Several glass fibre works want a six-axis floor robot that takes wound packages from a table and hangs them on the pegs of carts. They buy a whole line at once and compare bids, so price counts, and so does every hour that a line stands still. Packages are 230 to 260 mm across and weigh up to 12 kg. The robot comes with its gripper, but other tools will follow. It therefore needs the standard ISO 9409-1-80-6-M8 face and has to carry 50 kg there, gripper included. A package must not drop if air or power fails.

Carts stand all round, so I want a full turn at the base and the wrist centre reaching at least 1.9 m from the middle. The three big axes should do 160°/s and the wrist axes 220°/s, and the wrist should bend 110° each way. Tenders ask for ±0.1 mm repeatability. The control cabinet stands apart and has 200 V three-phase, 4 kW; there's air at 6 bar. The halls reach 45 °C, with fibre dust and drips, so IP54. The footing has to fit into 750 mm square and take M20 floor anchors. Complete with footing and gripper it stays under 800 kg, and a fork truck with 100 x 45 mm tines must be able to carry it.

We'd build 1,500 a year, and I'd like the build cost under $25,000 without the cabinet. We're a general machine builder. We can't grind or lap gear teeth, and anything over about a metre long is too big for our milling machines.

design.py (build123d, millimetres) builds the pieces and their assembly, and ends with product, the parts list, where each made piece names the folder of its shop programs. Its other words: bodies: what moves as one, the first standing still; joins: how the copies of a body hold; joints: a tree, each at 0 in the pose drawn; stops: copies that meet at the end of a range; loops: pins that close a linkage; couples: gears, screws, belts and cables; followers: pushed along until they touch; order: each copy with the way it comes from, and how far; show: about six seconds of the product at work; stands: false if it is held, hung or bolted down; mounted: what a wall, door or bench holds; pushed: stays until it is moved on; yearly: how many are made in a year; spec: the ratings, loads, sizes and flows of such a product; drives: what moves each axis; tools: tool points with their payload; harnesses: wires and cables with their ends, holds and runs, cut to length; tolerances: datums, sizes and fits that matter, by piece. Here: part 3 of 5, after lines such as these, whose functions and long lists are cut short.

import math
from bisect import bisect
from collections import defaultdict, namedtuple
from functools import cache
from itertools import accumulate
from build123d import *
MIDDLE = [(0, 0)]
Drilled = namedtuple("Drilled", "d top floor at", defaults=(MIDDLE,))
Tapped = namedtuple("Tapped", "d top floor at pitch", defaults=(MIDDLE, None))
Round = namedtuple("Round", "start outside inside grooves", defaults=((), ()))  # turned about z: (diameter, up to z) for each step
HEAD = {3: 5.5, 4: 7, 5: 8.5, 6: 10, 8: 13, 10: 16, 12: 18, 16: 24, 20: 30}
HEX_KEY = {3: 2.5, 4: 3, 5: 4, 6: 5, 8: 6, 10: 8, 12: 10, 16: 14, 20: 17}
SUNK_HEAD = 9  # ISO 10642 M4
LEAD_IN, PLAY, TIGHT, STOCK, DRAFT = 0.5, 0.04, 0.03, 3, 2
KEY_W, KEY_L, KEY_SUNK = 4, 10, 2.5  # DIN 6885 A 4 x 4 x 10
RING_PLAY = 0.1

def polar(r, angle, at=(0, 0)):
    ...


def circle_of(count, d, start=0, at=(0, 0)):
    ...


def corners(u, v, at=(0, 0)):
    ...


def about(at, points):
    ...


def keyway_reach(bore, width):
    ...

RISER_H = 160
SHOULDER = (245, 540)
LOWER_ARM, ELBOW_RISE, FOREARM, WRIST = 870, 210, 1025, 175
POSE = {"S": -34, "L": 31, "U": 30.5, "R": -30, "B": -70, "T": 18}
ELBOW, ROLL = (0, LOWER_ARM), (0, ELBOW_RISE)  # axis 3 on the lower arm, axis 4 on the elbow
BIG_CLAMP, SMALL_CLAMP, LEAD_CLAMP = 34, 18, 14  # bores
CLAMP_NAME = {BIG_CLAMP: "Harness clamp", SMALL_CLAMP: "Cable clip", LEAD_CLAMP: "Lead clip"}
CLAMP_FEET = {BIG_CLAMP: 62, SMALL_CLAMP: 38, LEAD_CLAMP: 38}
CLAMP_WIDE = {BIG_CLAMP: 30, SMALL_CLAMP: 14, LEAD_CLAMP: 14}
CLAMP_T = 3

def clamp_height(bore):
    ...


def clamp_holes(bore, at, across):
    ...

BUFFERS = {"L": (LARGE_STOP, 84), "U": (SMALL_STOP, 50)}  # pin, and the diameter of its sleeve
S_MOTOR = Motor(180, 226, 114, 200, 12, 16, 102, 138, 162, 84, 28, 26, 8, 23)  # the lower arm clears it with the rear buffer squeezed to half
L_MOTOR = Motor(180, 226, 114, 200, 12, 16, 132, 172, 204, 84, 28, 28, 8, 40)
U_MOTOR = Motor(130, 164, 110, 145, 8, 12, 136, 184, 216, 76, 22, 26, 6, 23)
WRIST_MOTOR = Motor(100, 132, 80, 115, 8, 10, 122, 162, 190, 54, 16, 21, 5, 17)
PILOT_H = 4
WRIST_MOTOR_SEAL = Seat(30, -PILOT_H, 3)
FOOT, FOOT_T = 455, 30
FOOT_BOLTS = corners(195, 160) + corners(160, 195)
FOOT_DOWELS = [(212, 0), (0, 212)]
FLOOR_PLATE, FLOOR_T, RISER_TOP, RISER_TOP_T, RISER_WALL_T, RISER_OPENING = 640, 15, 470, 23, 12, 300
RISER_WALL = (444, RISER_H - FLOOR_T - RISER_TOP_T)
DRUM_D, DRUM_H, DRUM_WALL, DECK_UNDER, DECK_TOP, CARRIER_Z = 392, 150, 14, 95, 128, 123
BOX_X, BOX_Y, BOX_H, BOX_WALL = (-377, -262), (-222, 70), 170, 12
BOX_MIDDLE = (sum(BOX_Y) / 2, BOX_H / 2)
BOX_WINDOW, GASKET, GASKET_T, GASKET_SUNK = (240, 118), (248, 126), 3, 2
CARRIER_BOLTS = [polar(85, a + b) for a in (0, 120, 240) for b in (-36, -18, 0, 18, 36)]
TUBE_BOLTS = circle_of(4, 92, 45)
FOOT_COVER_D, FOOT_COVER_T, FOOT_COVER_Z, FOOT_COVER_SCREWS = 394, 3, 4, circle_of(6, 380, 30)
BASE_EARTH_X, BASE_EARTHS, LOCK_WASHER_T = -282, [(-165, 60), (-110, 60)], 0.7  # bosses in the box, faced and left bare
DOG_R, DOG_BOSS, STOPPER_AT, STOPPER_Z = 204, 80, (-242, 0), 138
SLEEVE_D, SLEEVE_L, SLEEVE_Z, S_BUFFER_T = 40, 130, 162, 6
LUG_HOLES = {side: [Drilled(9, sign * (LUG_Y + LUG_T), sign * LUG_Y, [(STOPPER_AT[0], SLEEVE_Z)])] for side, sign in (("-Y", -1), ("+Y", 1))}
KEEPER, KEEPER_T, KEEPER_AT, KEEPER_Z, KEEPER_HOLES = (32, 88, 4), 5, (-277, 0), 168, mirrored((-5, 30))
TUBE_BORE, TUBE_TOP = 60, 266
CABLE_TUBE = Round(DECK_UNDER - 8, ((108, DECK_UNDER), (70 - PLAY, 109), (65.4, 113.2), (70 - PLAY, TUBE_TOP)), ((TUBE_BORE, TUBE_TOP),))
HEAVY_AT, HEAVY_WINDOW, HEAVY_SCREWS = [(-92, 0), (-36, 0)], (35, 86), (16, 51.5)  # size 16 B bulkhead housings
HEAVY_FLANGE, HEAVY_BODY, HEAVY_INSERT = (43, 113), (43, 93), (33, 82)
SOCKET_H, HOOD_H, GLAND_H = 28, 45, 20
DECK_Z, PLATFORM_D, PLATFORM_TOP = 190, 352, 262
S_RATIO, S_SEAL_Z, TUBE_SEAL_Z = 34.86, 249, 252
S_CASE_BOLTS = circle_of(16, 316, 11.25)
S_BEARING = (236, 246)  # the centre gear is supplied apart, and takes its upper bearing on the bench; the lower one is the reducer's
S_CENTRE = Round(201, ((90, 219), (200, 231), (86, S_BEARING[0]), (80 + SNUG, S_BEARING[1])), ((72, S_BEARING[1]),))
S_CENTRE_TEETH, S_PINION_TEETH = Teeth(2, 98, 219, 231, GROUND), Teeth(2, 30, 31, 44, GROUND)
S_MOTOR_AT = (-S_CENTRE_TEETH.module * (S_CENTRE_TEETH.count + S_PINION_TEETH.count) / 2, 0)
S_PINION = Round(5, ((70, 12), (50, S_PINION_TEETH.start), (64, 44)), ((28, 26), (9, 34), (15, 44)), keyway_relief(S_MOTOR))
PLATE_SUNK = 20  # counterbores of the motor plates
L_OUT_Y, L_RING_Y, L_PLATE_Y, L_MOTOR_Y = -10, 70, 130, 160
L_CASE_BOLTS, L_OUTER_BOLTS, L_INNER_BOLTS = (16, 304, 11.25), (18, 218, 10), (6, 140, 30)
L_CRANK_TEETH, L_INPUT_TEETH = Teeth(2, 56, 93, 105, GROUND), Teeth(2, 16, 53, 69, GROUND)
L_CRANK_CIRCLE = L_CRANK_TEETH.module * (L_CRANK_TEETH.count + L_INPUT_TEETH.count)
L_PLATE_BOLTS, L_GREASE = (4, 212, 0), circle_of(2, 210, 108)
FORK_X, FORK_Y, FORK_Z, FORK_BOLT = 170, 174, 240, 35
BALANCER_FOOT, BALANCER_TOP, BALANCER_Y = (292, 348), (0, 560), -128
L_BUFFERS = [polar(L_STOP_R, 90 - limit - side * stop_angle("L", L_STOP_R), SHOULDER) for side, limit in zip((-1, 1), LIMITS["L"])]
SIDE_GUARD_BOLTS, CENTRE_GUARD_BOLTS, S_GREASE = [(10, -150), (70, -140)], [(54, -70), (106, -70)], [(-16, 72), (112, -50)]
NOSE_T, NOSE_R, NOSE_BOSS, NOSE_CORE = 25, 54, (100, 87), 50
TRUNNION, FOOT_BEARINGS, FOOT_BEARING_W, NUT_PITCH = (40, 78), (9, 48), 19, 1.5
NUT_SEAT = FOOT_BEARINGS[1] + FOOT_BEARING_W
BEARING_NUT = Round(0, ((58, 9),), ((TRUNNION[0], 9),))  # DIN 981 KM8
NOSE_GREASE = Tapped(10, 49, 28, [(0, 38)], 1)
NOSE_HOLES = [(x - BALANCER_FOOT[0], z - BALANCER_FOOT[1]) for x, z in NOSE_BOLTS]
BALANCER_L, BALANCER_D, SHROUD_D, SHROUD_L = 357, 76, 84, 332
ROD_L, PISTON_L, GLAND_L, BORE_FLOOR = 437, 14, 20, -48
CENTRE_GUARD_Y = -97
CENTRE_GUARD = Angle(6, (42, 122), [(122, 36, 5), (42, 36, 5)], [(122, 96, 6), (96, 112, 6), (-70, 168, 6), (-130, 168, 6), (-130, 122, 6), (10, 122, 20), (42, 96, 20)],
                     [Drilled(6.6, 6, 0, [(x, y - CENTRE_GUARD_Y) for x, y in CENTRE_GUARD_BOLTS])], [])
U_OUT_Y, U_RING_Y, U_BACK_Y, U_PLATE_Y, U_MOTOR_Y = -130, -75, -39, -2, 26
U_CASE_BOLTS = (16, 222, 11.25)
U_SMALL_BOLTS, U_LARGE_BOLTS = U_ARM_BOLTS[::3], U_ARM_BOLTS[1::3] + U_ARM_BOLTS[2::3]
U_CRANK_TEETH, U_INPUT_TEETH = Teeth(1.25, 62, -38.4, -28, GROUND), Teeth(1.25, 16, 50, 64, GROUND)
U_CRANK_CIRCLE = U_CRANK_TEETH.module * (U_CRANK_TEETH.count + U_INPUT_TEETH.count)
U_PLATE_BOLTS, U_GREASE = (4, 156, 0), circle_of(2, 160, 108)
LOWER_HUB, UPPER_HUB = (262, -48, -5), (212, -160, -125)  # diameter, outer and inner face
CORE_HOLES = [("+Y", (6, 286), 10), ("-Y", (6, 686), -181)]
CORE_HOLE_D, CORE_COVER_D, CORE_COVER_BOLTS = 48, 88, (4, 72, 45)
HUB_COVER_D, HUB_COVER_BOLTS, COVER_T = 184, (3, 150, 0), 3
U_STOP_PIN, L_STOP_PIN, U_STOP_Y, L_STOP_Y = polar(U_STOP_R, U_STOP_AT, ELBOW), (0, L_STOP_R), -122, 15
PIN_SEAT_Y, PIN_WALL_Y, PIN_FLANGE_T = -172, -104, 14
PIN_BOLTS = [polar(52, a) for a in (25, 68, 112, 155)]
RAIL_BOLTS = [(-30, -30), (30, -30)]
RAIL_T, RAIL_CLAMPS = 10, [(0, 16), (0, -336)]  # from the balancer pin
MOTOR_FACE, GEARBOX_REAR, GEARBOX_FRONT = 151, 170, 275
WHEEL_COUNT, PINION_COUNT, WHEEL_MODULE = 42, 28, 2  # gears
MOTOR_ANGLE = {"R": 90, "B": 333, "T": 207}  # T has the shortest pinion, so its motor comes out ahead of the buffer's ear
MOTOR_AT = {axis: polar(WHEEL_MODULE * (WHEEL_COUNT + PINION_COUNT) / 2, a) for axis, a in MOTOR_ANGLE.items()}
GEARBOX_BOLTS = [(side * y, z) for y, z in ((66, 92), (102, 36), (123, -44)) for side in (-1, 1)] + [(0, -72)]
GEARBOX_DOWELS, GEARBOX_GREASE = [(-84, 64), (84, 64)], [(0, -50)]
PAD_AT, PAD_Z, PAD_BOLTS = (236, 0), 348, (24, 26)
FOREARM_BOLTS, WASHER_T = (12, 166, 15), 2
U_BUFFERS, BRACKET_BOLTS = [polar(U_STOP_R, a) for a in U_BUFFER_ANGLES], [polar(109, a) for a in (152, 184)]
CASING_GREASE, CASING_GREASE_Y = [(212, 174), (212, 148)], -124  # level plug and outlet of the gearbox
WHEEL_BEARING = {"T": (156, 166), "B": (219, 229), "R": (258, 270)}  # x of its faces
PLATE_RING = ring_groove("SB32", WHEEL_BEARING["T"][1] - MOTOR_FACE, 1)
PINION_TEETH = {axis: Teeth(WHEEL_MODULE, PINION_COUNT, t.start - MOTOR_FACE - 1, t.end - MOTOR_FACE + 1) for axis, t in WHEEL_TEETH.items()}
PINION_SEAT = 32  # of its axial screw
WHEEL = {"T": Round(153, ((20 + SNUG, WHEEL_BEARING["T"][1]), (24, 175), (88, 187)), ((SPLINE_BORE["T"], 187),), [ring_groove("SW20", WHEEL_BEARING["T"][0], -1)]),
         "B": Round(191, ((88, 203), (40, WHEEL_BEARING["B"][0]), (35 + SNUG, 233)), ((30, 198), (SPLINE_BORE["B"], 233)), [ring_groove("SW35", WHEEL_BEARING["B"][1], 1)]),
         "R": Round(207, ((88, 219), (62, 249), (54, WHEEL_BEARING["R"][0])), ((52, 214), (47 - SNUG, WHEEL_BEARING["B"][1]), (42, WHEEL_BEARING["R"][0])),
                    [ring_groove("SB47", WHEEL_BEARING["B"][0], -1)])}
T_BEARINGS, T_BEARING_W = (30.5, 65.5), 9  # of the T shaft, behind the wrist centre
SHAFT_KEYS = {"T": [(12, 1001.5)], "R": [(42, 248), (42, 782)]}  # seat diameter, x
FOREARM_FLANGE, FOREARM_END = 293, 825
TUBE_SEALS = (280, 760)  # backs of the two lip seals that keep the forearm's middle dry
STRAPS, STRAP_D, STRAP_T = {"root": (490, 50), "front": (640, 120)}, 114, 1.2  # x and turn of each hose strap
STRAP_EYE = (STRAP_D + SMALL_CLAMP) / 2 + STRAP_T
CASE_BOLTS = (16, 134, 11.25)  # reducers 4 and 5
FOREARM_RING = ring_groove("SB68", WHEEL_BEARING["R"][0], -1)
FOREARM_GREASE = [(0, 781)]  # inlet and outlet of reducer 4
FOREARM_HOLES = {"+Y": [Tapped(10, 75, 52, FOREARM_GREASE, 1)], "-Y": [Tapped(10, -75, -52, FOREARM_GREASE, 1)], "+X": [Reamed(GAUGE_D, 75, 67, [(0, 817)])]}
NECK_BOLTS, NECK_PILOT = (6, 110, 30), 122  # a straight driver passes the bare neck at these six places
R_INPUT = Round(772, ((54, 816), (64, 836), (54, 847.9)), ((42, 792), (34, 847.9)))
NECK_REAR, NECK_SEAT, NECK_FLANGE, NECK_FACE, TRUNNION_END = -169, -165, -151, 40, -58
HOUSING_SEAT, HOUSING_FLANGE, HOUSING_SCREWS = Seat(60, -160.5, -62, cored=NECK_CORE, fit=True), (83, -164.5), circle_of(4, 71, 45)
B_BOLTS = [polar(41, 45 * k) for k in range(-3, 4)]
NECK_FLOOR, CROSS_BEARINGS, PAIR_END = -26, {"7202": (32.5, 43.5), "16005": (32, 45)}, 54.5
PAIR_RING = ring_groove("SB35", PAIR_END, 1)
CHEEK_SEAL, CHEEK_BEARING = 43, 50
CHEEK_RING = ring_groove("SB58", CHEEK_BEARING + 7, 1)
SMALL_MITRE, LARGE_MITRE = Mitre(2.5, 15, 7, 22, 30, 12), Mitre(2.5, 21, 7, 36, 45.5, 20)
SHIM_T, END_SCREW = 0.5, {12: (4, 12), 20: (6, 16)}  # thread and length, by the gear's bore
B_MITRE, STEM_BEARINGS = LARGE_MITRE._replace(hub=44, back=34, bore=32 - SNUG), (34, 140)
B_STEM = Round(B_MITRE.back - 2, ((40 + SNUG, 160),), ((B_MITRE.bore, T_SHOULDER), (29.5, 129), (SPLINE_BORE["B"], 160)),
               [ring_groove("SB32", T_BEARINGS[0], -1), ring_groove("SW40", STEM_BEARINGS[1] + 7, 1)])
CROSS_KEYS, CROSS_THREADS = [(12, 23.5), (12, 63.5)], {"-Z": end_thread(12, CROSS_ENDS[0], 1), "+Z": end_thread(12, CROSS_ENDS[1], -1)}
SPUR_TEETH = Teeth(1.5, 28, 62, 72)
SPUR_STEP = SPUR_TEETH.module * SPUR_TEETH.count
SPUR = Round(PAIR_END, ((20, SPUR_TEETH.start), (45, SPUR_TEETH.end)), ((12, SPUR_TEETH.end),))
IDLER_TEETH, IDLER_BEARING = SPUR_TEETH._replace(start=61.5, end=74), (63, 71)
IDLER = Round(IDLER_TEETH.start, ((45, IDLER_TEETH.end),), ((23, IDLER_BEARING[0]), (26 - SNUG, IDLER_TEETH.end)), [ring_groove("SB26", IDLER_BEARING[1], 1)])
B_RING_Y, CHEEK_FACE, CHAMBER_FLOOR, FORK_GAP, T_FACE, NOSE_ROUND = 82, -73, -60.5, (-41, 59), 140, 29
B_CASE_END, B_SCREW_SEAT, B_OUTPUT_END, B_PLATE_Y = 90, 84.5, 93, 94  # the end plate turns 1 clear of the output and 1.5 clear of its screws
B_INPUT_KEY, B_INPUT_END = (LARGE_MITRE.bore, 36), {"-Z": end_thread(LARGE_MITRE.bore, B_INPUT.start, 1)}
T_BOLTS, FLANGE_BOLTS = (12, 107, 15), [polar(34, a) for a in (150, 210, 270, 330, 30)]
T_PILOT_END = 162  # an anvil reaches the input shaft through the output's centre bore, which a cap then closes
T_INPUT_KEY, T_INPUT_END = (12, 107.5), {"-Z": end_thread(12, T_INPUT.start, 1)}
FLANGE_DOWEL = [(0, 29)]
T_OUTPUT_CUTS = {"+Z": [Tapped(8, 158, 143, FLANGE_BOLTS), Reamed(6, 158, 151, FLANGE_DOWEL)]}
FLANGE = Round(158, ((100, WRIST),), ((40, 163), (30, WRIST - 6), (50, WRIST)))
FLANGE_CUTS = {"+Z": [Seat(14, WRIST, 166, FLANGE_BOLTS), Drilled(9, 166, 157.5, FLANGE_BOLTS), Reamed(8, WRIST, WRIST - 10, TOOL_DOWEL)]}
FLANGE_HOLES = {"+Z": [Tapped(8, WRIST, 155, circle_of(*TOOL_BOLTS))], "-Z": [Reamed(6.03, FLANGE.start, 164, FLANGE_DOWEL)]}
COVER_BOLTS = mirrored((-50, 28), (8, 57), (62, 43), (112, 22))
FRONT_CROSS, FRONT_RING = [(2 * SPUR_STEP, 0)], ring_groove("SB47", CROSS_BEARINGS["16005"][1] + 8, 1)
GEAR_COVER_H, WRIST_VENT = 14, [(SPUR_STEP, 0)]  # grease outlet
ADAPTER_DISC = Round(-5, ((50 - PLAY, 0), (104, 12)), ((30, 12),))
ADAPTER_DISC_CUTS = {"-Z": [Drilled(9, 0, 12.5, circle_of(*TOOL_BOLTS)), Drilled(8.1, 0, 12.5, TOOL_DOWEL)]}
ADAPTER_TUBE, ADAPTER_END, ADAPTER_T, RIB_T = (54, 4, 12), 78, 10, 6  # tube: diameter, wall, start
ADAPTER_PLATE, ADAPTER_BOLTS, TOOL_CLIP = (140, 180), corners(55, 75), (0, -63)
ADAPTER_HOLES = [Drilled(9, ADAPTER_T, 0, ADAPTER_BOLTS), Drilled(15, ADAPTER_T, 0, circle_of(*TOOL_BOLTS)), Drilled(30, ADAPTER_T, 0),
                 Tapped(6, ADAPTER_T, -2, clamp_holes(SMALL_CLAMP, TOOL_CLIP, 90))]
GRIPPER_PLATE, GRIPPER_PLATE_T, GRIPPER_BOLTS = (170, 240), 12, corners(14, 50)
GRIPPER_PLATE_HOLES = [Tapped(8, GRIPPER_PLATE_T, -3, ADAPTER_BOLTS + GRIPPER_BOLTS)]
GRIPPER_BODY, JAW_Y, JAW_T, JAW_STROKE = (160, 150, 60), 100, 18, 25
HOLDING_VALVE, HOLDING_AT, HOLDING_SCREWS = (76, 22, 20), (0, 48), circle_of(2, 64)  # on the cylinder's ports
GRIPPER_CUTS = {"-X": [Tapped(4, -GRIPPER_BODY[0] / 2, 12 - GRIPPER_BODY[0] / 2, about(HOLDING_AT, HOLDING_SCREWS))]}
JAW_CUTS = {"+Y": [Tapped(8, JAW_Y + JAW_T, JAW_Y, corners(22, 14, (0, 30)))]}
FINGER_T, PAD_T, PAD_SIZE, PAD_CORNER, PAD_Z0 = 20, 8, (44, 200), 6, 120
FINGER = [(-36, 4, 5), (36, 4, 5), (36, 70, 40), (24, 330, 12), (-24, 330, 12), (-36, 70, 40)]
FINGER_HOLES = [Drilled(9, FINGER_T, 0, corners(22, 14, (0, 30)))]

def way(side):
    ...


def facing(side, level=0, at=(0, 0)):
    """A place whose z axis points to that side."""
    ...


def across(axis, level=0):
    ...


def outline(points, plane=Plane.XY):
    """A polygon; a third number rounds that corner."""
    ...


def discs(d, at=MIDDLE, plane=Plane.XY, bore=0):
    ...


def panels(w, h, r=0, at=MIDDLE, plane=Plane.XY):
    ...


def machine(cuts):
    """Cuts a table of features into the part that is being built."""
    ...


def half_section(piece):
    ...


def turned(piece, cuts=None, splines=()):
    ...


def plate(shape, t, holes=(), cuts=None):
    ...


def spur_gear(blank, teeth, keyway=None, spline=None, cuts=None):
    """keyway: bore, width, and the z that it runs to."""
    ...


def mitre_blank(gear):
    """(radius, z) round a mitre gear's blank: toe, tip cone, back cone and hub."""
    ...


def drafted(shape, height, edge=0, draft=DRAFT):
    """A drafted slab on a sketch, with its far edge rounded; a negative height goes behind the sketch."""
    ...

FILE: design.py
def make_tool_flange():
    return turned(FLANGE, {**FLANGE_HOLES, "+Z": FLANGE_CUTS["+Z"] + FLANGE_HOLES["+Z"]})


# ================================================================ gripper
def make_adapter_disc():
    return turned(ADAPTER_DISC, ADAPTER_DISC_CUTS)


def make_adapter_tube():
    d, wall, start = ADAPTER_TUBE
    return plate(discs(d, bore=d - 2 * wall), ADAPTER_END - start)


def make_adapter_rib():
    r, start = ADAPTER_TUBE[0] / 2, ADAPTER_TUBE[2]
    return plate(outline([(r, start), (48, start), (72, ADAPTER_END), (r, ADAPTER_END)]), RIB_T)


def make_adapter_plate():
    return plate(panels(*ADAPTER_PLATE, 6), ADAPTER_T, ADAPTER_HOLES)


def make_gripper_plate():
    return plate(panels(*GRIPPER_PLATE, 8), GRIPPER_PLATE_T, GRIPPER_PLATE_HOLES)


def make_finger():
    return plate(outline(FINGER), FINGER_T, FINGER_HOLES)


def make_finger_pad():
    return plate(panels(*PAD_SIZE, PAD_CORNER), PAD_T)


# ================================================================ bought units and standard parts
def motor_outline(m, z, inset):
    """The square frame of a servo motor, fluted at the corners for its screws."""
    with BuildSketch(across("Z", z)) as sketch:
        Rectangle(m.square - inset, m.square - inset)
        Circle(m.circle / 2, mode=Mode.INTERSECT)
        add(discs(HEAD[m.screw] + 6, circle_of(4, m.circle, 45)), mode=Mode.SUBTRACT)
    return sketch.sketch


def air_gap(m):
    return round(0.6 * m.square)


def sockets(m):
    """Mouth and direction of the power and the encoder socket: axial on the small motors, angled on the others."""
    if m is WRIST_MOTOR:
        return [((39, 0, m.brake + 22), (0, 0, 1)), ((0, 0, m.encoder + 12), (0, 0, 1))]
    return [(((m.square + m.socket) / 2 + 4, -40 if m is L_MOTOR else 24, m.brake - 20), (0, 1, 0)), ((m.cap / 2 + 10, 20, m.encoder - 12), (0, 1, 0))]


def make_motor_stator(m):
    with BuildPart() as part:
        with BuildSketch():
            Rectangle(m.square, m.square)
            Circle(m.corner / 2, mode=Mode.INTERSECT)
            add(discs(m.screw + 1, circle_of(4, m.circle, 45)), mode=Mode.SUBTRACT)
        extrude(amount=m.flange)
        extrude(discs(m.pilot - PLAY), -PILOT_H)
        extrude(motor_outline(m, m.flange, 2), m.stator - m.flange)
        with BuildSketch(across("Z", m.flange + 12)):  # cooling grooves
            with PolarLocations(m.square / 2, 4), GridLocations(1, m.square / 10, 1, 5):
                Rectangle(8, m.square / 22)
        extrude(amount=m.stator - m.flange - 24, mode=Mode.SUBTRACT)
        machine({"+Z": [Drilled(air_gap(m) + 2, m.stator, m.flange), Drilled(m.shaft + 2.06, m.flange, -PILOT_H)]})
        if m is WRIST_MOTOR:
            machine({"-Z": [WRIST_MOTOR_SEAL]})
    return part.part


def make_motor_rotor(m):
    with BuildPart() as part:
        revolve(half_section(Round(-m.reach, ((m.shaft - 0.02, -PILOT_H), (m.shaft + 2, m.flange + 0.1), (air_gap(m), m.stator - 0.1), (20, m.brake + 8)))), Axis.Z)
        extrude(panels(m.key, m.key - 3 * PLAY, 0, [(m.shaft / 2 - 0.1 * m.key, 0)], across("Z", -6)), 8 - m.reach)
        machine(rotor_cuts(m))
    return part.part


def rotor_cuts(m):
    return {"-Z": [Tapped(5 if m is WRIST_MOTOR else 8, -m.reach, 20 - m.reach)]}


def make_motor_brake(m):
    (x, y, z), out = sockets(m)[0]
    with BuildPart() as part:
        extrude(motor_outline(m, m.stator, 0), m.brake - m.stator)
        with Locations(Plane((x, y, z), z_dir=out)):
            Cylinder(m.socket / 2 + 2, 40, align=(Align.CENTER, Align.CENTER, Align.MAX))
        if y:
            extrude(panels(30, 30, 3, [(y - 24, z)], across("X", m.square / 2 - 10)), 32)
        machine({"+Z": [Drilled(20.06, m.brake, m.stator)]})
    return part.part


def make_motor_encoder(m):
    at, out = sockets(m)[1]
    with BuildPart() as part:
        add(drafted(discs(m.cap, plane=across("Z", m.brake)), m.encoder - m.brake, 5))
        with Locations(Plane(at, z_dir=out)):
            Cylinder(7, 16, align=(Align.CENTER, Align.CENTER, Align.MAX))
        if at[1]:
            extrude(panels(20, 18, 3, [(0, at[2])], across("X", m.cap / 2 - 6)), 25)
        machine({"-Z": [Drilled(m.cap - 12, m.brake, m.brake + 10)]})
    return part.part


def make_centre_gear():
    return spur_gear(S_CENTRE, S_CENTRE_TEETH)


def make_crank_gear(teeth, shaft, start):
    return spur_gear(Round(start, ((shaft, teeth.start), (teeth.module * (teeth.count + 2), teeth.end))), teeth)


def make_r_reducer_input():
    bore, end = R_INPUT.inside[0]
    with BuildPart() as part:
        add(turned(R_INPUT))
        extrude(panels(8, KEY_W, 0, [(keyway_reach(bore, KEY_W) - 4, 0)], across("Z", R_INPUT.start)), end - R_INPUT.start, mode=Mode.SUBTRACT)
    return part.part


def make_balancer_cylinder():
    with BuildPart() as part:
        revolve(outline([(0, -42), (56, -42, 6), (56, 42, 6), (0, 42)]), Axis.Y)
        with Locations(facing("-Y", -FORK_Y - BALANCER_Y)):
            add(turned(Round(-6, ((50, FOOT_BEARINGS[0]), (TRUNNION[0], TRUNNION[1])))))
        extrude(discs(BALANCER_D), BALANCER_L)
        machine({"+Z": [Drilled(30.06, BALANCER_L, 0), Drilled(40.06, BALANCER_L - GLAND_L, BORE_FLOOR)]})
    return part.part


def make_balancer_rod():
    with BuildPart() as part:
        revolve(half_section(Round(-ROD_L, ((40, PISTON_L - ROD_L), (30, -20)))), Axis.Z)
        revolve(half_section(Round(-SHROUD_L, ((SHROUD_D, -29),), ((BALANCER_D + 2, -31.5),))), Axis.Z)
        extrude(discs(56, plane=Plane.XZ, bore=30), 22, both=True)
    return part.part


def raceway(size, play):
    bore, d, width = size
    r, ball = (bore + d) / 4 + play, (d - bore) / 10
    return [(r, 0), (r, width / 2 - ball), (r + ball, width / 2), (r, width / 2 + ball), (r, width)]


def make_ring(size, d, play):
    with BuildPart() as part:
        revolve(outline([(d / 2, 0), *raceway(size, play), (d / 2, size[2])], Plane.XZ), Axis.Z)
    return part.part


def make_inner_ring(size):
    return make_ring(size, size[0], 0)


def make_outer_ring(size):
    return make_ring(size, size[1], 0.03)


def make_washer(bore, d, t):
    return plate(discs(d, bore=bore), t)


def make_end_cap(d, width):
    return turned(Round(-width, ((d, 0),), ((d - 3, -1.5),)))


def make_lip_seal(bore, d, width):
    a, b = bore / 2, (d + TIGHT) / 2
    with BuildPart() as part:
        revolve(outline([(a + 0.6, 0), (b, 0), (b, width), (b - 1.6, width), (b - 1.6, 1.6), (a + 2.2, 1.6), (a + 2.2, width - 1), (a + 0.6, width - 1), (a, width - 2.5)], Plane.XZ), Axis.Z)
    return part.part


def make_o_ring(bore, cord):
    with BuildPart() as part:
        Torus((bore + cord) / 2, cord / 2)
    return part.part


def make_circlip(groove, edge, t):
    with BuildSketch() as sketch:
        add(discs(max(groove, edge), bore=min(groove, edge)))
        add(panels(8, 6, 0, [(groove / 2, 0)]), mode=Mode.SUBTRACT)
    return plate(sketch.sketch, t)


def make_key():
    with BuildPart() as part:
        extrude(panels(KEY_W, KEY_L, KEY_W / 2, plane=Plane.YZ), KEY_W)
    return part.part


def make_dowel(d, length):
    return turned(Round(0, ((d, length),)))


def make_diamond_pin():
    with BuildPart() as part:
        revolve(half_section(Round(0, ((12 + TIGHT, 22), (11.8, 50)))), Axis.Z)
        extrude(panels(5, 12, 0, circle_of(2, 9), across("Z", 22)), 28, mode=Mode.SUBTRACT)
    return part.part


def make_cap_screw(d, length):
    with BuildPart() as part:
        revolve(half_section(Round(-length, ((d, 0), (HEAD[d], d)))), Axis.Z)
        with BuildSketch(across("Z", d)):
            RegularPolygon(HEX_KEY[d] / 2, 6, major_radius=False)
        extrude(amount=-0.55 * d, mode=Mode.SUBTRACT)
    return part.part


def make_sunk_screw(d, length):
    with BuildPart() as part:
        revolve(outline([(0, 0), (SUNK_HEAD / 2, 0), (d / 2, (d - SUNK_HEAD) / 2), (d / 2, -length), (0, -length)], Plane.XZ), Axis.Z)
        with BuildSketch():
            RegularPolygon(HEX_KEY[d - 1] / 2, 6, major_radius=False)
        extrude(amount=-0.4 * d, mode=Mode.SUBTRACT)
    return part.part


def make_hexagon(flats, height, d, length, nose=None, cuts=None):
    """A hexagon on z = 0 with a shank below: bolts, standoffs and hose fittings."""
    with BuildPart() as part:
        with BuildSketch():
            RegularPolygon(flats / 2, 6, major_radius=False)
        extrude(amount=height)
        extrude(discs(d), -length)
        if nose:
            extrude(discs(nose[0]), nose[1])
        machine(cuts or {})
    return part.part


def make_nut(d, flats, height, collar=0):
    with BuildPart() as part:
        with BuildSketch():
            RegularPolygon(flats / 2, 6, major_radius=False)
        extrude(amount=height)
        extrude(discs(0.9 * flats), height + collar)
        extrude(discs(d), height + collar, mode=Mode.SUBTRACT)
    return part.part


def make_bearing_nut():
    d, height = BEARING_NUT.outside[0]
    with BuildPart() as part:
        add(turned(BEARING_NUT))
        with BuildSketch():
            with PolarLocations(d / 2, 4):
                Rectangle(5, 6)
        extrude(amount=height, mode=Mode.SUBTRACT)
    return part.part


def make_grease_plug():
    with BuildPart() as part:
        extrude(discs(10), -8)
        with BuildSketch():
            RegularPolygon(2.5, 6, major_radius=False)
        extrude(amount=-4, mode=Mode.SUBTRACT)
    return part.part


def make_plate_gasket():
    with BuildSketch() as sketch:
        RectangleRounded(*GASKET, 16)
        RectangleRounded(*BOX_WINDOW, 12, mode=Mode.SUBTRACT)
    return plate(sketch.sketch, GASKET_T)


def make_clamp(bore):
    with BuildPart() as part:
        extrude(panels(CLAMP_WIDE[bore], CLAMP_FEET[bore] + 14, 3), CLAMP_T)
        extrude(discs(bore + 2 * CLAMP_T - 1, [(0, clamp_height(bore))], Plane.YZ, bore), CLAMP_WIDE[bore] / 2, both=True)
        machine({"+Z": [Drilled(6.6, CLAMP_T, 0, clamp_holes(bore, (0, 0), 90))]})
    return part.part


def make_heavy_socket():
    with BuildPart() as part:
        extrude(panels(*HEAVY_FLANGE, 4), 4)
        extrude(panels(*HEAVY_BODY, 6), SOCKET_H)
        extrude(panels(*HEAVY_INSERT, 3, plane=across("Z", SOCKET_H)), -12, mode=Mode.SUBTRACT)
        extrude(panels(*HEAVY_INSERT, 3), -14)
        machine({"+Z": [Drilled(4.5, 4, 0, corners(*HEAVY_SCREWS))]})
    return part.part


def make_controller_plug():
    with BuildPart() as part:
        add(drafted(panels(*HEAVY_BODY, 6), HOOD_H, 3))
        extrude(panels(*HEAVY_INSERT, 3), -12)
        with Locations((0, 0, HOOD_H)):
            add(make_hexagon(30, 8, 25, 4, (28, GLAND_H)))
    return part.part


def make_buffer(axis):
    stop, d = BUFFERS[axis]
    return turned(Round(0, ((d, stop.stand),), ((0.97 * stop.d, stop.stand),)))


def make_tube_bush():
    r = TUBE_BORE / 2
    with BuildPart() as part:
        revolve(outline([(r - 2, -20), (r - 0.5, -20), (r + PLAY, -18), (r + PLAY, 0), (r + 7, 0), (r + 7, 8), (r - 2, 8, 7)], Plane.XZ), Axis.Z)
    return part.part


def make_holding_valve():
    return plate(panels(*HOLDING_VALVE[:2], 3), HOLDING_VALVE[2], [Drilled(4.5, HOLDING_VALVE[2], 0, HOLDING_SCREWS)])


def make_hose_strap():
    loops = ((STRAP_D, MIDDLE), (SMALL_CLAMP, [(STRAP_EYE, 0)]))
    with BuildPart() as part:
        with BuildSketch():
            for d, at in loops:
                add(discs(d + 2 * STRAP_T, at))
            for d, at in loops:
                add(discs(d, at), mode=Mode.SUBTRACT)
        extrude(amount=4.5, both=True)
    return part.part


def make_user_socket():
    with BuildPart() as part:
        extrude(panels(32, 32, 3), 3)
        extrude(discs(23), 20)
        extrude(discs(20), -10)
        machine({"+Z": [Drilled(3.4, 3, 0, corners(12, 12))]})
    return part.part


def make_valve():
    with BuildPart() as part:
        extrude(panels(66, 70, 4), 8)
        extrude(panels(84, 32, 3, [(8, 0)], across("Z", 8)), 26)
        machine({"+Z": [Drilled(9, 8, 0, corners(*PAD_BOLTS))]})
    return part.part


def jaw_rods(side):
    return [(side * 54, 30), (-side * 34.5, 30)]


def make_gripper_body():
    w, length, h = GRIPPER_BODY
    with BuildPart() as part:
        extrude(panels(w, h, 4, [(0, h / 2)], Plane.XZ), length / 2, both=True)
        machine({"+Z": [Drilled(14, h, 24, GRIPPER_BOLTS), Drilled(9, 24, 0, GRIPPER_BOLTS)], **GRIPPER_CUTS})
        for side in (-1, 1):
            extrude(discs(16.06, jaw_rods(side), across("Y", -side * 60)), 140, dir=(0, side, 0), mode=Mode.SUBTRACT)
            extrude(discs(20.06, jaw_rods(side), across("Y", -side * 60)), 10 + JAW_STROKE, dir=(0, side, 0), mode=Mode.SUBTRACT)
    return part.part


def make_gripper_jaw():
    with BuildPart() as part:
        extrude(panels(GRIPPER_BODY[0] - 8, 52, 4, [(0, 30)], across("Y", JAW_Y)), -JAW_T)
        extrude(discs(16, jaw_rods(1), across("Y", -60)), -60 - JAW_Y)
        extrude(discs(20, jaw_rods(1), across("Y", -60)), -10)
        machine(JAW_CUTS)
    return part.part


# ================================================================ places, in the order of assembly
BASE = Pos(0, 0, RISER_H)
TURN = BASE * Rot(Z=POSE["S"])
HINGE = TURN * Pos(SHOULDER[0], 0, SHOULDER[1])
ARM = HINGE * Rot(Y=POSE["L"])
ARM_TOP = ARM * Pos(0, 0, LOWER_ARM)
CASING = ARM_TOP * Rot(Y=POSE["U"])
FORE = CASING * facing("+X", 0, ROLL)
NECK = CASING * Pos(FOREARM, 0, ELBOW_RISE) * Rot(X=POSE["R"])
HAND = NECK * Rot(Y=POSE["B"])
TWIST = HAND * facing("+X") * Rot(Z=POSE["T"])
TOOL = TWIST * Pos(0, 0, WRIST)
GRIP = TOOL * Pos(0, 0, ADAPTER_END + ADAPTER_T + GRIPPER_PLATE_T)
PANEL = BASE * facing("-X", BOX_X[0], BOX_MIDDLE)
BEARINGS = {"6816": (80, 100, 10), "32008": (40, 68, 19), "6909": (45, 68, 12), "3807": (35, 47, 10), "3804": (20, 32, 10), "6808": (40, 52, 7),
            "6002": (15, 32, T_BEARING_W), "6809": (45, 58, 7), "7202": (15, 35, 11), "16005": (25, 47, 8), "6000": (10, 26, 8)}
BEARING_KINDS = {"32008": "tapered roller", "3807": "double-row ball", "3804": "double-row ball", "6808": "sealed ball", "6002": "sealed ball",
                 "6809": "C3 clearance ball", "7202": "matched 40 degree angular contact ball"}
PLACES, BODIES, JOINS, STEPS = defaultdict(list), defaultdict(list), [], [[]]


def point(frame, *xyz):
    return list((frame * Pos(*xyz)).position)


def toward(frame, side, length=1):
    return list(((frame * Pos(way(side) if isinstance(side, str) else Vector(side))).position - frame.position) * length)


def copies(piece, body, *places):
    first = len(PLACES[piece])
    PLACES[piece] += places
    names = [f"{piece}-{first + k + 1}" for k in range(len(places))]
    BODIES[body] += names
    return names


def put(names, frame=None, *moves):
    """One step of the assembly; moves: side and travel in turn, from the place outward."""
    path = [toward(frame, side, length) for side, length in zip(moves[::2], moves[1::2])]
    STEPS[-1].append({"put": names, **({"path": path} if len(path) > 1 else {"from": toward(frame, moves[0]), "travel": moves[1]} if path else {})})
    return names


def on_bench():
    STEPS.append([])


def from_bench(group, frame, *moves):
    steps = STEPS.pop()
    STEPS[-1].append({"group": group, "steps": steps})
    put([f"@{group}"], frame, *moves)


def join(names, other, how="press"):
    JOINS.extend([name, other, how] for name in names)
    return names


def screws(d, length, body, frame, side, level, at=MIDDLE):
    """Cap screws of class 12.9; their thread lock also seals the holes that open into grease."""
    return put(copies(f"Screw M{d}x{length} with thread lock", body, *[frame * facing(side, level, p) for p in at]), frame, side, length + 5)


def sunk_screws(body, frame, level, at):
    put(copies("Countersunk screw with thread lock", body, *[frame * facing("-Z", level, p) for p in at]), frame, "-Z", 20)


def nuts(d, body, frame, side, level, at, way_in=()):
    put(copies(f"Lock nut M{d}", body, *[frame * facing(side, level, p) for p in at]), frame, side, 14, *way_in)


def from_the_side(piece, body, frame, level, at, lift, radially=False):
    """Fasteners under an overhang come in sideways, then down."""
    for x, y in at:
        put(copies(piece, body, frame * Pos(x, y, level)), frame, "+Z", lift, (x * radially, y, 0), 1.5)


def bearing(kind, place, side, inner, outer, travel=60):
    """inner, outer: the body of each ring and the copy that it is pressed to."""
    rings = [copies(f"Bearing {kind} {ring} ring", body, place)[0] for ring, (body, _) in (("inner", inner), ("outer", outer))]
    JOINS.extend([ring, seat, "press"] for ring, (_, seat) in zip(rings, (inner, outer)))
    put(rings, place, side, travel)


def lip_seal(size, body, place, housing, travel=40):
    """Its back lies on the place, and its lip points to the grease."""
    join(put(copies(f"Seal {size}", body, place), place, "+Z", travel), housing)


def snap_ring(kind, body, frame, groove, side, travel=40):
    put(copies(f"Snap ring {kind}", body, frame * Pos(0, 0, groove.floor + RING_PLAY / 2)), frame, side, travel)


def key(body, shaft, d, z, *moves):
    put(copies("Key", body, shaft * Pos(d / 2 - KEY_SUNK, 0, z)), shaft, "+X", 4 if moves else 10, *moves)


def clamp(bore, body, place, sheet=0, way_in=()):
    """On sheet of that thickness the screws come from behind, into nuts. way_in: a further move, where something stands over the clamp."""
    holes = clamp_holes(bore, (0, 0), 90)
    name = put(copies(CLAMP_NAME[bore], body, place), place, "+Z", 20, *way_in)[0]
    if sheet:
        screws(6, 16, body, place, "-Z", -sheet, holes)
        nuts(6, body, place, "+Z", CLAMP_T, holes, way_in)
    else:
        put(copies("Screw M6x12 with thread lock", body, *[place * Pos(*at, CLAMP_T) for at in holes]), place, "+Z", 20, *way_in)
    return {"by": name, "at": point(place, 0, 0, clamp_height(bore)), "along": toward(place, "+X")}


def o_ring(ring, body, frame, z, grooved, travel=50):
    join(put(copies(ring, body, frame * Pos(0, 0, z)), frame, "+Z", travel), grooved)


def stop_pins(piece, body, casting, frame, side, level, at, buffer=None):
    places = [frame * facing(side, level, p) for p in at]
    pins = join(put(copies(piece, body, *places), frame, side, 60), casting)
    if buffer:
        JOINS.extend([sleeve, pin, "press"] for sleeve, pin in zip(put(copies(buffer, body, *places), frame, side, 50), pins))


def earth_screws(frame, side, level, at):
    put(copies("Toothed washer M6", "base", *[frame * facing(side, level, p) for p in at]), frame, side, 130)
    put(copies("Earth screw", "base", *[frame * facing(side, level, p) * Pos(0, 0, LOCK_WASHER_T) for p in at]), frame, side, 130)


def meshing(count, turn, direction, other_count):
    """The turn at which a gear that lies in that direction meshes with this one."""
    return direction + 180 + (180 + (direction - turn) * count) / other_count


def grease_plugs(body, frame, side, level, at):
    put(copies("Grease plug", body, *[frame * facing(side, level, p) for p in at]), frame, side, 20)


def motor(axis, kind, m, body, flange, stator_turn, gear, gear_turn, gear_screw, screw_l, room=0):
    """A motor with its input gear, keyed and held by an axial screw: (thread, length, seat). With little room behind it, it comes in from the side."""
    rotor, stator, shaft = f"{axis} rotor", flange * Rot(Z=stator_turn), flange * Rot(X=180) * Rot(Z=gear_turn)
    on_bench()
    parts = {part: copies(f"{kind} {part}", body, stator)[0] for part in ("stator", "brake", "encoder")}
    parts["rotor"] = copies(f"{kind} rotor", rotor, shaft * Rot(X=180))[0]
    put(list(parts.values()))
    if m is WRIST_MOTOR:
        lip_seal("18x30x7", body, stator * facing("-Z", WRIST_MOTOR_SEAL.floor), parts["stator"])
    put(copies(gear, rotor, shaft), shaft, "+Z", 40)
    screws(*gear_screw[:2], rotor, shaft, "+Z", gear_screw[2])
    from_bench(f"{axis} motor", flange, "+Z", *((room, "-X", 200) if room else (120,)))
    holes = circle_of(4, m.circle, 45)
    if room:
        put(copies(f"Screw M{m.screw}x{screw_l} with thread lock", body, *[flange * Pos(*at, m.flange) for at in holes[:2]]), flange, "+Z", 180, "-X", 200)
    screws(m.screw, screw_l, body, flange, "+Z", m.flange, holes[2:] if room else holes)
    MOTORS[axis] = dict(parts, size=m, place=stator, shaft=shaft, on=body)


# Machined faces that close a grease chamber without an O-ring get liquid gasket
MOTORS, HOLDS = {}, {}

# Riser: four walls, MAG welded between two plates
put(copies("Floor plate", "base", Pos()))
for k in range(4):
    wall = Rot(Z=90 * k) * facing("-Y", (RISER_WALL_T - RISER_WALL[0]) / 2, (RISER_WALL_T / 2, FLOOR_T + RISER_WALL[1] / 2))
    join(join(put(copies("Riser wall", "base", wall), BASE, "+Z", 130), "Floor plate-1", "weld"), "Riser top-1", "weld")
put(copies("Riser top", "base", Pos(0, 0, RISER_H - RISER_TOP_T)), BASE, "+Z", 40)

# Axis 1, built upside down on the bench
on_bench()
put(copies("Head", "head", TURN))
stop_pins("Stop pin", "head", "Head-1", TURN, "-Z", DECK_Z, [(DOG_R, 0)])
on_bench()
put(copies("S reducer centre gear", "S centre gear", TURN * Rot(Z=180 / S_CENTRE_TEETH.count)))
bearing("6816", TURN * Pos(0, 0, S_BEARING[0]), "+Z", ("S centre gear", "S reducer centre gear-1"), ("head", "Head-1"))
from_bench("centre gear", TURN, "-Z", 100)
on_bench()
put(copies("S reducer case", "head", TURN) + copies("S reducer carrier", "base", BASE))
o_ring("O ring 270", "head", TURN, 202.5, "S reducer case-1")
from_bench("S reducer", TURN, "-Z", 100)
screws(12, 55, "head", TURN, "-Z", 160, S_CASE_BOLTS)
STOPPER = BASE * Pos(*STOPPER_AT, STOPPER_Z)
on_bench()
put(copies("Base", "base", BASE))
put(copies("Stopper", "stopper", STOPPER * Pos(0, 0, PLAY)), BASE, "+Z", 70)
put(copies("Stopper keeper", "base", BASE * Pos(*KEEPER_AT, KEEPER_Z)), BASE, "+Z", 30)
screws(6, 16, "base", BASE, "+Z", KEEPER_Z + KEEPER_T, about(KEEPER_AT, KEEPER_HOLES))

for side, (hole,) in LUG_HOLES.items():  # the screw slides out through the lug as its sleeve folds
    seat = BASE * facing(side, hole.floor, *hole.at) * Rot(X=180)
    sleeve = put(copies("Crush sleeve", "base", seat), BASE, "+Z", 50)[0]
    screws(8, 180, "base", BASE, side, hole.top, hole.at)
    join(put(copies("S buffer", "base", seat * Pos(0, 0, SLEEVE_L)), BASE, "+Z", 50), sleeve, "glue")
from_bench("foot", BASE, "-Z", 80)
screws(12, 60, "base", BASE, "-Z", DECK_UNDER, CARRIER_BOLTS)
on_bench()
put(copies("Cable tube", "base", BASE))
o_ring("O ring 65", "base", BASE, 111.1, "Cable tube-1", 170)
from_bench("cable tube", BASE, "-Z", 280)
screws(6, 20, "base", BASE, "-Z", CABLE_TUBE.start, TUBE_BOLTS)
join(put(copies("Tube bush", "base", BASE * facing("-Z", CABLE_TUBE.start)), BASE, "-Z", 30), "Cable tube-1")
put(copies("Foot cover", "base", BASE * facing("-Z", FOOT_COVER_Z)), BASE, "-Z", 20)
sunk_screws("base", BASE, FOOT_COVER_Z - FOOT_COVER_T, FOOT_COVER_SCREWS)
from_bench("turning base", BASE, "+Z", 60)
for pin, at in zip(("Dowel 12x50", "Diamond pin"), FOOT_DOWELS):
    join(put(copies(pin, "base", BASE * Pos(*at, -22) * Rot(Z=-45)), BASE, "+Z", 56), "Riser top-1")
from_the_side("Washer M20", "base", BASE, FOOT_T, FOOT_BOLTS, 10)
from_the_side("Foot bolt", "base", BASE, FOOT_T + 3, FOOT_BOLTS, 64)
grease_plugs("head", TURN, "+Z", PLATFORM_TOP, S_GREASE)
join(put(copies("Seal 70x85x8", "head", TURN * facing("-Z", TUBE_SEAL_Z + 8)), TURN, "+Z", 30), "Head-1")
join(put(copies("Seal 70x85x8", "head", TURN * facing("-Z", S_SEAL_Z + 8, S_MOTOR_AT)), TURN, "+Z", 30), "Head-1")
join(put(copies("Tube bush", "base", BASE * Pos(0, 0, TUBE_TOP)), BASE, "+Z", 30), "Cable tube-1")
motor("S", "S motor", S_MOTOR, "head", TURN * Pos(*S_MOTOR_AT, PLATFORM_TOP), 180, "S pinion", 0, (8, 25, S_PINION.inside[1][1]), 30)


def crank_places(frame, circle, crank, pinion, turn):
    return [frame * Pos(*polar(circle / 2, a)) * Rot(Z=meshing(pinion.count, 0, a, crank.count)) for a in (turn, turn + 120, turn + 240)]


def main_reducer(axis, case_body, case, carrier_body, carrier, ring, ring_y):
    on_bench()
    put(copies(f"{axis} reducer case", case_body, case) + copies(f"{axis} reducer carrier", carrier_body, carrier)
        + [copies(f"{axis} reducer crank gear", f"{axis} crank {k + 1}", place)[0] for k, place in enumerate(CRANKS[axis])])
    o_ring(ring, case_body, case, ring_y, f"{axis} reducer case-1")
    from_bench(f"{axis} reducer", case, "-Z", 60)


# Axis 2 and the balancer
L_AXIS, U_AXIS = HINGE * facing("+Y"), CASING * facing("+Y")
CRANKS = {"L": crank_places(L_AXIS, L_CRANK_CIRCLE, L_CRANK_TEETH, L_INPUT_TEETH, POSE["L"]),
          "U": crank_places(U_AXIS, U_CRANK_CIRCLE, U_CRANK_TEETH, U_INPUT_TEETH, -POSE["U"])}
main_reducer("L", "head", L_AXIS, "lower arm", ARM * facing("+Y"), "O ring 270", 79.5)
screws(12, 55, "head", HINGE, "-Y", 38, circle_of(*L_CASE_BOLTS))
stop_pins("Large stop pin", "head", "Head-1", TURN, "-Y", L_RING_Y, L_BUFFERS, "L buffer")
on_bench()
put(copies("Lower arm", "lower arm", ARM))
stop_pins("Large stop pin", "lower arm", "Lower arm-1", ARM, "+Y", L_STOP_Y, [L_STOP_PIN])
stop_pins("Stop pin", "lower arm", "Lower arm-1", ARM, "+Y", U_STOP_Y, [U_STOP_PIN])
for side, at, y in CORE_HOLES:
    put(copies("Core cover", "lower arm", ARM * facing(side, y, at)), ARM, side, 20)
    screws(6, 12, "lower arm", ARM * facing(side, y, at), "+Z", COVER_T, circle_of(*CORE_COVER_BOLTS))
from_bench("lower arm", ARM, "-Y", 40)
screws(16, 45, "lower arm", ARM, "-Y", -28, circle_of(*L_INNER_BOLTS))
screws(10, 40, "lower arm", ARM, "-Y", -33, circle_of(*L_OUTER_BOLTS))
put(copies("Hub cover", "lower arm", ARM * facing("-Y", LOWER_HUB[1] + COVER_T)), ARM, "-Y", 40)
screws(6, 12, "lower arm", ARM, "-Y", LOWER_HUB[1], circle_of(*HUB_COVER_BOLTS))
put(copies("L motor plate", "head", L_AXIS), L_AXIS, "+Z", 90)
screws(8, 20, "head", L_AXIS, "+Z", L_MOTOR_Y - PLATE_SUNK, circle_of(*L_PLATE_BOLTS))
join(put(copies("Seal 50x72x12", "head", L_AXIS * facing("-Z", 153.5)), L_AXIS, "+Z", 70), "L motor plate-1")
grease_plugs("head", L_AXIS, "+Z", L_MOTOR_Y, L_GREASE)
motor("L", "L motor", L_MOTOR, "head", L_AXIS * Pos(0, 0, L_MOTOR_Y), 90, "L input gear", 0, (8, 55, L_INPUT_TEETH.end), 35)
STRUT = Vector(polar(BALANCER_TOP[1], 90 - POSE["L"], SHOULDER)) - Vector(BALANCER_FOOT)
CYLINDER = TURN * Pos(BALANCER_FOOT[0], BALANCER_Y, BALANCER_FOOT[1]) * Rot(Y=math.degrees(math.atan2(STRUT.X, STRUT.Y)))
PIN, NOSE = ARM * facing("-Y", PIN_SEAT_Y, BALANCER_TOP), TURN * facing("-Y", -FORK_Y, BALANCER_FOOT)
on_bench()
put(copies("Balancer bracket", "head", NOSE))
FOOT_SEATS = ("balancer cylinder", "Balancer cylinder-1"), ("head", "Balancer bracket-1")
bearing("32008", NOSE * Pos(0, 0, FOOT_BEARINGS[0]), "-Z", *FOOT_SEATS)
join(put(copies("Seal 50x68x8", "head", NOSE), NOSE, "-Z", 20), "Balancer bracket-1")
put(copies("Balancer cylinder", "balancer cylinder", CYLINDER) + copies("Balancer rod", "balancer rod", CYLINDER * Pos(0, 0, STRUT.length)), NOSE, "-Z", 90)
bearing("32008", NOSE * Pos(0, 0, FOOT_BEARINGS[1]), "+Z", *FOOT_SEATS)
put(copies("Bearing nut with thread lock", "balancer cylinder", NOSE * Pos(0, 0, NUT_SEAT)), NOSE, "+Z", 30)
join(put(copies("End cap 68x8", "head", NOSE * Pos(0, 0, NOSE_BOSS[1])), NOSE, "+Z", 20), "Balancer bracket-1")
grease_plugs("head", NOSE, "+X", NOSE_GREASE.top, NOSE_GREASE.at)
from_bench("balancer", TURN, "-Y", 120)  # it is fitted empty, and charged once it is pinned
put(copies("Balancer pin", "lower arm", PIN), PIN, "+Z", 110)
screws(8, 20, "lower arm", PIN, "+Z", 5, PIN_BOLTS)
screws(16, 45, "head", NOSE, "+Z", NOSE_T, NOSE_HOLES)
put(copies("Cable rail", "lower arm", PIN * Pos(0, 0, PIN_FLANGE_T)), PIN, "+Z", 20)
screws(8, 20, "lower arm", PIN, "+Z", PIN_FLANGE_T + RAIL_T, RAIL_BOLTS)

# Axis 3
on_bench()
put(copies("Elbow casing", "elbow", CASING))
main_reducer("U", "elbow", U_AXIS, "lower arm", ARM_TOP * facing("+Y"), "O ring 195", -67.5)
screws(10, 40, "elbow", CASING, "-Y", -97, circle_of(*U_CASE_BOLTS))
stop_pins("Stop pin", "elbow", "Elbow casing-1", CASING, "-Y", U_RING_Y, U_BUFFERS, "U buffer")
grease_plugs("elbow", CASING, "-Y", CASING_GREASE_Y, CASING_GREASE)
from_bench("elbow", CASING, "+Y", 80)
screws(12, 30, "lower arm", ARM_TOP, "-Y", -143, U_LARGE_BOLTS)
screws(10, 30, "lower arm", ARM_TOP, "-Y", -144, U_SMALL_BOLTS)
put(copies("U motor plate", "elbow", U_AXIS), U_AXIS, "+Z", 70)
screws(8, 20, "elbow", U_AXIS, "+Z", U_MOTOR_Y - PLATE_SUNK, circle_of(*U_PLATE_BOLTS))
join(put(copies("Seal 42x60x12", "elbow", U_AXIS * facing("-Z", U_MOTOR_Y - 6.5)), U_AXIS, "+Z", 60), "U motor plate-1")
grease_plugs("elbow", U_AXIS, "+Z", U_MOTOR_Y, U_GREASE)
motor("U", "U motor", U_MOTOR, "elbow", U_AXIS * Pos(0, 0, U_MOTOR_Y), 180, "U input gear", 0, (8, 50, U_INPUT_TEETH.end), 25)

# The upper arm is built on the bench. First the forearm with the outer tube, which stands on its front end while the wheels are pressed on
SHAFT_TURN = {"R": POSE["R"], "B": POSE["R"], "T": POSE["R"] + 180}
SHAFTS = {axis: FORE * Rot(Z=turn) for axis, turn in SHAFT_TURN.items()}
on_bench()
put(copies("Forearm", "elbow", FORE))
put(copies("R tube", "R shaft", SHAFTS["R"]), FORE, "+Z", 600)
for side, x in zip(("-Z", "+Z"), TUBE_SEALS):
    lip_seal("48x62x8", "elbow", FORE * facing(side, x), "Forearm-1", 80)
bearing("6909", FORE * Pos(0, 0, WHEEL_BEARING["R"][0]), "-Z", ("R shaft", "R tube-1"), ("elbow", "Forearm-1"))
snap_ring("SB68", "elbow", FORE, FOREARM_RING, "-Z")
for seat in SHAFT_KEYS["R"]:
    key("R shaft", SHAFTS["R"], *seat)
on_bench()
join(put(copies("R wheel", "R shaft", SHAFTS["R"])), "R tube-1")
bearing("3807", FORE * Pos(0, 0, WHEEL_BEARING["B"][0]), "-Z", ("B shaft", "B wheel-1"), ("R shaft", "R wheel-1"))
snap_ring("SB47", "R shaft", FORE, *WHEEL["R"].grooves, "-Z")
lip_seal("40x52x7", "R shaft", FORE * facing("-Z", WHEEL["R"].inside[0][1]), "R wheel-1")
put(copies("B wheel", "B shaft", SHAFTS["B"]), FORE, "-Z", 40)
snap_ring("SW35", "B shaft", FORE, *WHEEL["B"].grooves, "+Z")
lip_seal("17x30x7", "B shaft", FORE * facing("-Z", WHEEL["B"].inside[0][1]), "B wheel-1")
from_bench("wheels", FORE, "-Z", 40)
put(copies("R reducer case", "elbow", FORE) + copies("R reducer output", "neck", FORE * Rot(Z=POSE["R"])) + copies("R reducer input", "R shaft", SHAFTS["R"]), FORE, "+Z", 70)
screws(6, 35, "elbow", FORE, "+Z", 847, circle_of(*CASE_BOLTS))
for side in ("+Y", "-Y"):
    grease_plugs("elbow", FORE, side, FOREARM_HOLES[side][0].top, FOREARM_GREASE)
put(copies("B tube", "B shaft", SHAFTS["B"]), FORE, "+Z", 680)


def end_screw(body, place, bore, side, face):
    seat = place * facing(side, face)
    put(copies(f"End washer M{END_SCREW[bore][0]}", body, seat), seat, "+Z", 20)
    screws(*END_SCREW[bore], body, seat, "+Z", WASHER_T)


def shim(size, body, apex):
    put(copies(f"Shim {size.bore}", body, apex * Pos(0, 0, size.back)), apex, "-Z", 30)


def fit_mitre(piece, size, body, apex, shaft, *key_seat):
    shim(size, body, apex)
    key(body, *key_seat)
    join(put(copies(piece, body, apex), apex, "-Z", 30), shaft)
    end_screw(body, apex, size.bore, "-Z", mitre_blank(size)[0][1])


def cross_shaft(piece, kind, body, place, housing, first):
    shaft = put(copies(piece, body, place))[0]
    for z, side in zip(CROSS_BEARINGS[kind], (first, "+Z")):
        bearing(kind, place * Pos(0, 0, z), side, (body, shaft), housing)
    key(body, place, *CROSS_KEYS[1])


def fit_spur(body, place, shaft):
    join(put(copies("Spur gear", body, place), place, "+Z", 30), shaft)
    end_screw(body, place, SPUR.inside[0][0], "+Z", SPUR_TEETH.end)


# Neck with the two mitre pinions; it is screwed to reducer 4 while it is bare
CROSS, TRAIN, B_AXIS, T_AXIS = NECK * facing("-Y"), HAND * facing("-Y"), HAND * facing("+Y"), HAND * facing("+X")
IDLER_TURN = meshing(SPUR_TEETH.count, POSE["B"], 0, SPUR_TEETH.count)
FRONT_TURN = meshing(SPUR_TEETH.count, IDLER_TURN, 0, SPUR_TEETH.count)
IDLER_AT, FRONT_AT = TRAIN * Pos(SPUR_STEP, 0, 0) * Rot(Z=IDLER_TURN), TRAIN * Pos(2 * SPUR_STEP, 0, 0) * Rot(Z=FRONT_TURN)
B_IN, T_IN, STEM, APEX = NECK * facing("+Y"), T_AXIS * Rot(Z=-FRONT_TURN), NECK * facing("+X"), NECK * facing("-X")
on_bench()
put(copies("Neck", "neck", NECK))
on_bench()
put(copies("B mitre pinion", "B shaft", APEX))
bearing("6808", APEX * Pos(0, 0, STEM_BEARINGS[0]), "+Z", ("B shaft", "B mitre pinion-1"), ("neck", "Bearing housing-1"), 140)
put(copies("Bearing housing", "neck", STEM), APEX, "+Z", 140)
bearing("6808", APEX * Pos(0, 0, STEM_BEARINGS[1]), "+Z", ("B shaft", "B mitre pinion-1"), ("neck", "Bearing housing-1"))
snap_ring("SW40", "B shaft", APEX, B_STEM.grooves[1], "+Z")
on_bench()
put(copies("T shaft", "T shaft", SHAFTS["T"]))
bearing("6002", APEX * Pos(0, 0, T_BEARINGS[1]), "-Z", ("T shaft", "T shaft-1"), ("B shaft", "B mitre pinion-1"))
put(copies("Bearing spacer", "T shaft", APEX), APEX, "-Z", 60)
bearing("6002", APEX * Pos(0, 0, T_BEARINGS[0]), "-Z", ("T shaft", "T shaft-1"), ("B shaft", "B mitre pinion-1"))
from_bench("inner shaft", FORE, "+Z", 860)
snap_ring("SB32", "B shaft", APEX, B_STEM.grooves[0], "-Z")
fit_mitre("Small mitre gear", SMALL_MITRE, "T shaft", APEX * Rot(Z=180), "T shaft-1", SHAFTS["T"], *SHAFT_KEYS["T"][0], "+Z", 30)
from_bench("mitre pinions", FORE, "-Z", 170)
sunk_screws("neck", STEM, HOUSING_FLANGE[1], HOUSING_SCREWS)
from_bench("neck", FORE, "+Z", 750)
from_the_side("Screw M8x25 with thread lock", "neck", STEM, NECK_FLANGE, circle_of(*NECK_BOLTS), 30, radially=True)

# Wrist. The rear mitre gear is held in mesh through the open bore of reducer 5 while its shaft comes in.
put(copies("Wrist body", "wrist", HAND), HAND, "-Y", 18, "+X", 160)
lip_seal("45x55x6", "wrist", TRAIN * Pos(0, 0, CHEEK_SEAL), "Wrist body-1")
bearing("6809", TRAIN * Pos(0, 0, CHEEK_BEARING), "+Z", ("neck", "Neck-1"), ("wrist", "Wrist body-1"))
snap_ring("SB58", "wrist", TRAIN, CHEEK_RING, "+Z")
join(put(copies("Small mitre gear", "rear cross shaft", CROSS), NECK, "+X", 11.6, "+Y", 120), "Cross shaft-1")
on_bench()
cross_shaft("Cross shaft", "7202", "rear cross shaft", CROSS, ("neck", "Neck-1"), "+Z")
shim(SMALL_MITRE, "rear cross shaft", CROSS)
key("rear cross shaft", CROSS, *CROSS_KEYS[0])
from_bench("rear cross shaft", CROSS, "+Z", 70)
snap_ring("SB35", "neck", CROSS, PAIR_RING, "+Z")
end_screw("rear cross shaft", CROSS, SMALL_MITRE.bore, "-Z", mitre_blank(SMALL_MITRE)[0][1])
fit_spur("rear cross shaft", CROSS, "Cross shaft-1")
on_bench()
cross_shaft("Front cross shaft", "16005", "front cross shaft", FRONT_AT, ("wrist", "Wrist body-1"), "-Z")
fit_mitre("Small mitre gear", SMALL_MITRE, "front cross shaft", FRONT_AT, "Front cross shaft-1", FRONT_AT, *CROSS_KEYS[0])
from_bench("front cross shaft", FRONT_AT, "+Z", 70)
snap_ring("SB47", "wrist", FRONT_AT, FRONT_RING, "+Z")
fit_spur("front cross shaft", FRONT_AT, "Front cross shaft-1")
join(put(copies("Idler pin", "wrist", IDLER_AT), TRAIN, "+Z", 40), "Wrist body-1")
on_bench()
put(copies("Idler gear", "idler", IDLER_AT))
bearing("6000", IDLER_AT * Pos(0, 0, IDLER_BEARING[0]), "+Z", ("wrist", "Idler pin-1"), ("idler", "Idler gear-1"))
snap_ring("SB26", "idler", IDLER_AT, *IDLER.grooves, "+Z")
from_bench("idler", TRAIN, "+Z", 30)
put(copies("End washer M4", "wrist", IDLER_AT * Pos(0, 0, IDLER_BEARING[1])), TRAIN, "+Z", 20)
screws(4, 30, "wrist", IDLER_AT, "+Z", IDLER_BEARING[1] + WASHER_T)
put(copies("Gear cover", "wrist", TRAIN * Pos(0, 0, -CHEEK_FACE)), TRAIN, "+Z", 20)
screws(5, 16, "wrist", TRAIN, "+Z", 6 - CHEEK_FACE, COVER_BOLTS)
grease_plugs("wrist", TRAIN, "+Z", GEAR_COVER_H - CHEEK_FACE, WRIST_VENT)
on_bench()
put(copies("B reducer case", "wrist", B_AXIS) + copies("B reducer output", "neck", B_IN) + copies("B reducer input", "B input", B_IN))
fit_mitre("Large mitre gear", LARGE_MITRE, "B input", B_IN, "B reducer input-1", B_IN, *B_INPUT_KEY, "-Z", 30)
from_bench("B reducer", B_AXIS, "+Z", 80)
screws(8, 60, "neck", B_IN, "+Z", B_SCREW_SEAT, B_BOLTS)
put(copies("B reducer end plate", "wrist", B_AXIS), B_AXIS, "+Z", 20)
put(copies("Reducer cover", "wrist", B_AXIS), B_AXIS, "+Z", 20)
screws(6, 35, "wrist", B_AXIS, "+Z", 102, circle_of(*CASE_BOLTS))
grease_plugs("wrist", B_AXIS, "+Z", 112, MIDDLE)
on_bench()
put(copies("T reducer case", "wrist", T_AXIS) + copies("T reducer output", "flange", TWIST) + copies("T reducer input", "T input", T_IN))
fit_mitre("Small mitre gear", SMALL_MITRE, "T input", T_IN * Pos(0, 0, 2 * SPUR_STEP), "T reducer input-1", T_IN, *T_INPUT_KEY)
join(put(copies("End cap 28x4", "flange", TWIST * Pos(0, 0, T_PILOT_END)), TWIST, "+Z", 20), "T reducer output-1")
from_bench("T reducer", T_AXIS, "+Z", 60)
screws(6, 25, "wrist", T_AXIS, "+Z", 150, circle_of(*T_BOLTS))
join(put(copies("Dowel 6x12", "flange", TWIST * Pos(*FLANGE_DOWEL[0], T_OUTPUT_CUTS["+Z"][1].floor)), TWIST, "+Z", 20), "T reducer output-1")
put(copies("Tool flange", "flange", TWIST), TWIST, "+Z", 20)
screws(8, 20, "flange", TWIST, "+Z", 166, FLANGE_BOLTS)
from_bench("upper arm", FORE, "+Z", 130)
from_the_side("Washer M8", "elbow", FORE, FOREARM_FLANGE, circle_of(*FOREARM_BOLTS), 10, radially=True)
from_the_side("Screw M8x40 with thread lock", "elbow", FORE, FOREARM_FLANGE + WASHER_T, circle_of(*FOREARM_BOLTS), 45, radially=True)

# Gearbox plate with the T wheel, from behind
GEARBOX_PLATE = FORE * Pos(0, 0, MOTOR_FACE)
join(put(copies("Dowel 8x20", "elbow", *[FORE * Pos(*at, GEARBOX_REAR - 9) for at in GEARBOX_DOWELS]), FORE, "-Z", 20), "Elbow casing-1")
on_bench()
put(copies("Gearbox plate", "elbow", GEARBOX_PLATE))
bearing("3804", FORE * Pos(0, 0, WHEEL_BEARING["T"][0]), "+Z", ("T shaft", "T wheel-1"), ("elbow", "Gearbox plate-1"))
snap_ring("SB32", "elbow", GEARBOX_PLATE, PLATE_RING, "+Z")
put(copies("T wheel", "T shaft", SHAFTS["T"]), FORE, "+Z", 30)
snap_ring("SW20", "T shaft", FORE, *WHEEL["T"].grooves, "-Z")
join(put(copies("End cap 28x4", "elbow", GEARBOX_PLATE * facing("-Z")), FORE, "-Z", 20), "Gearbox plate-1")
from_bench("gearbox plate", FORE, "-Z", 40)
screws(8, 35, "elbow", FORE, "-Z", MOTOR_FACE, GEARBOX_BOLTS[:4] + GEARBOX_BOLTS[6:])
grease_plugs("elbow", FORE, "-Z", MOTOR_FACE, GEARBOX_GREASE)
for axis, at in MOTOR_AT.items():
    motor(axis, "Wrist motor", WRIST_MOTOR, "elbow", FORE * facing("-Z", MOTOR_FACE, at), -90, f"{axis} pinion",
          meshing(WHEEL_COUNT, SHAFT_TURN[axis], MOTOR_ANGLE[axis], PINION_COUNT), (5, 25, PINION_SEAT), 25, room=(PINION_TEETH[axis].end + 1) * (axis == "T"))
screws(8, 35, "elbow", FORE, "-Z", MOTOR_FACE, GEARBOX_BOLTS[4:6])

# Guards, brackets and the valve
put(copies("Centre guard", "head", TURN * Pos(0, CENTRE_GUARD_Y, PLATFORM_TOP)), TURN, "+Z", 20)
screws(6, 16, "head", TURN, "+Z", PLATFORM_TOP + CENTRE_GUARD.t, CENTRE_GUARD_BOLTS)
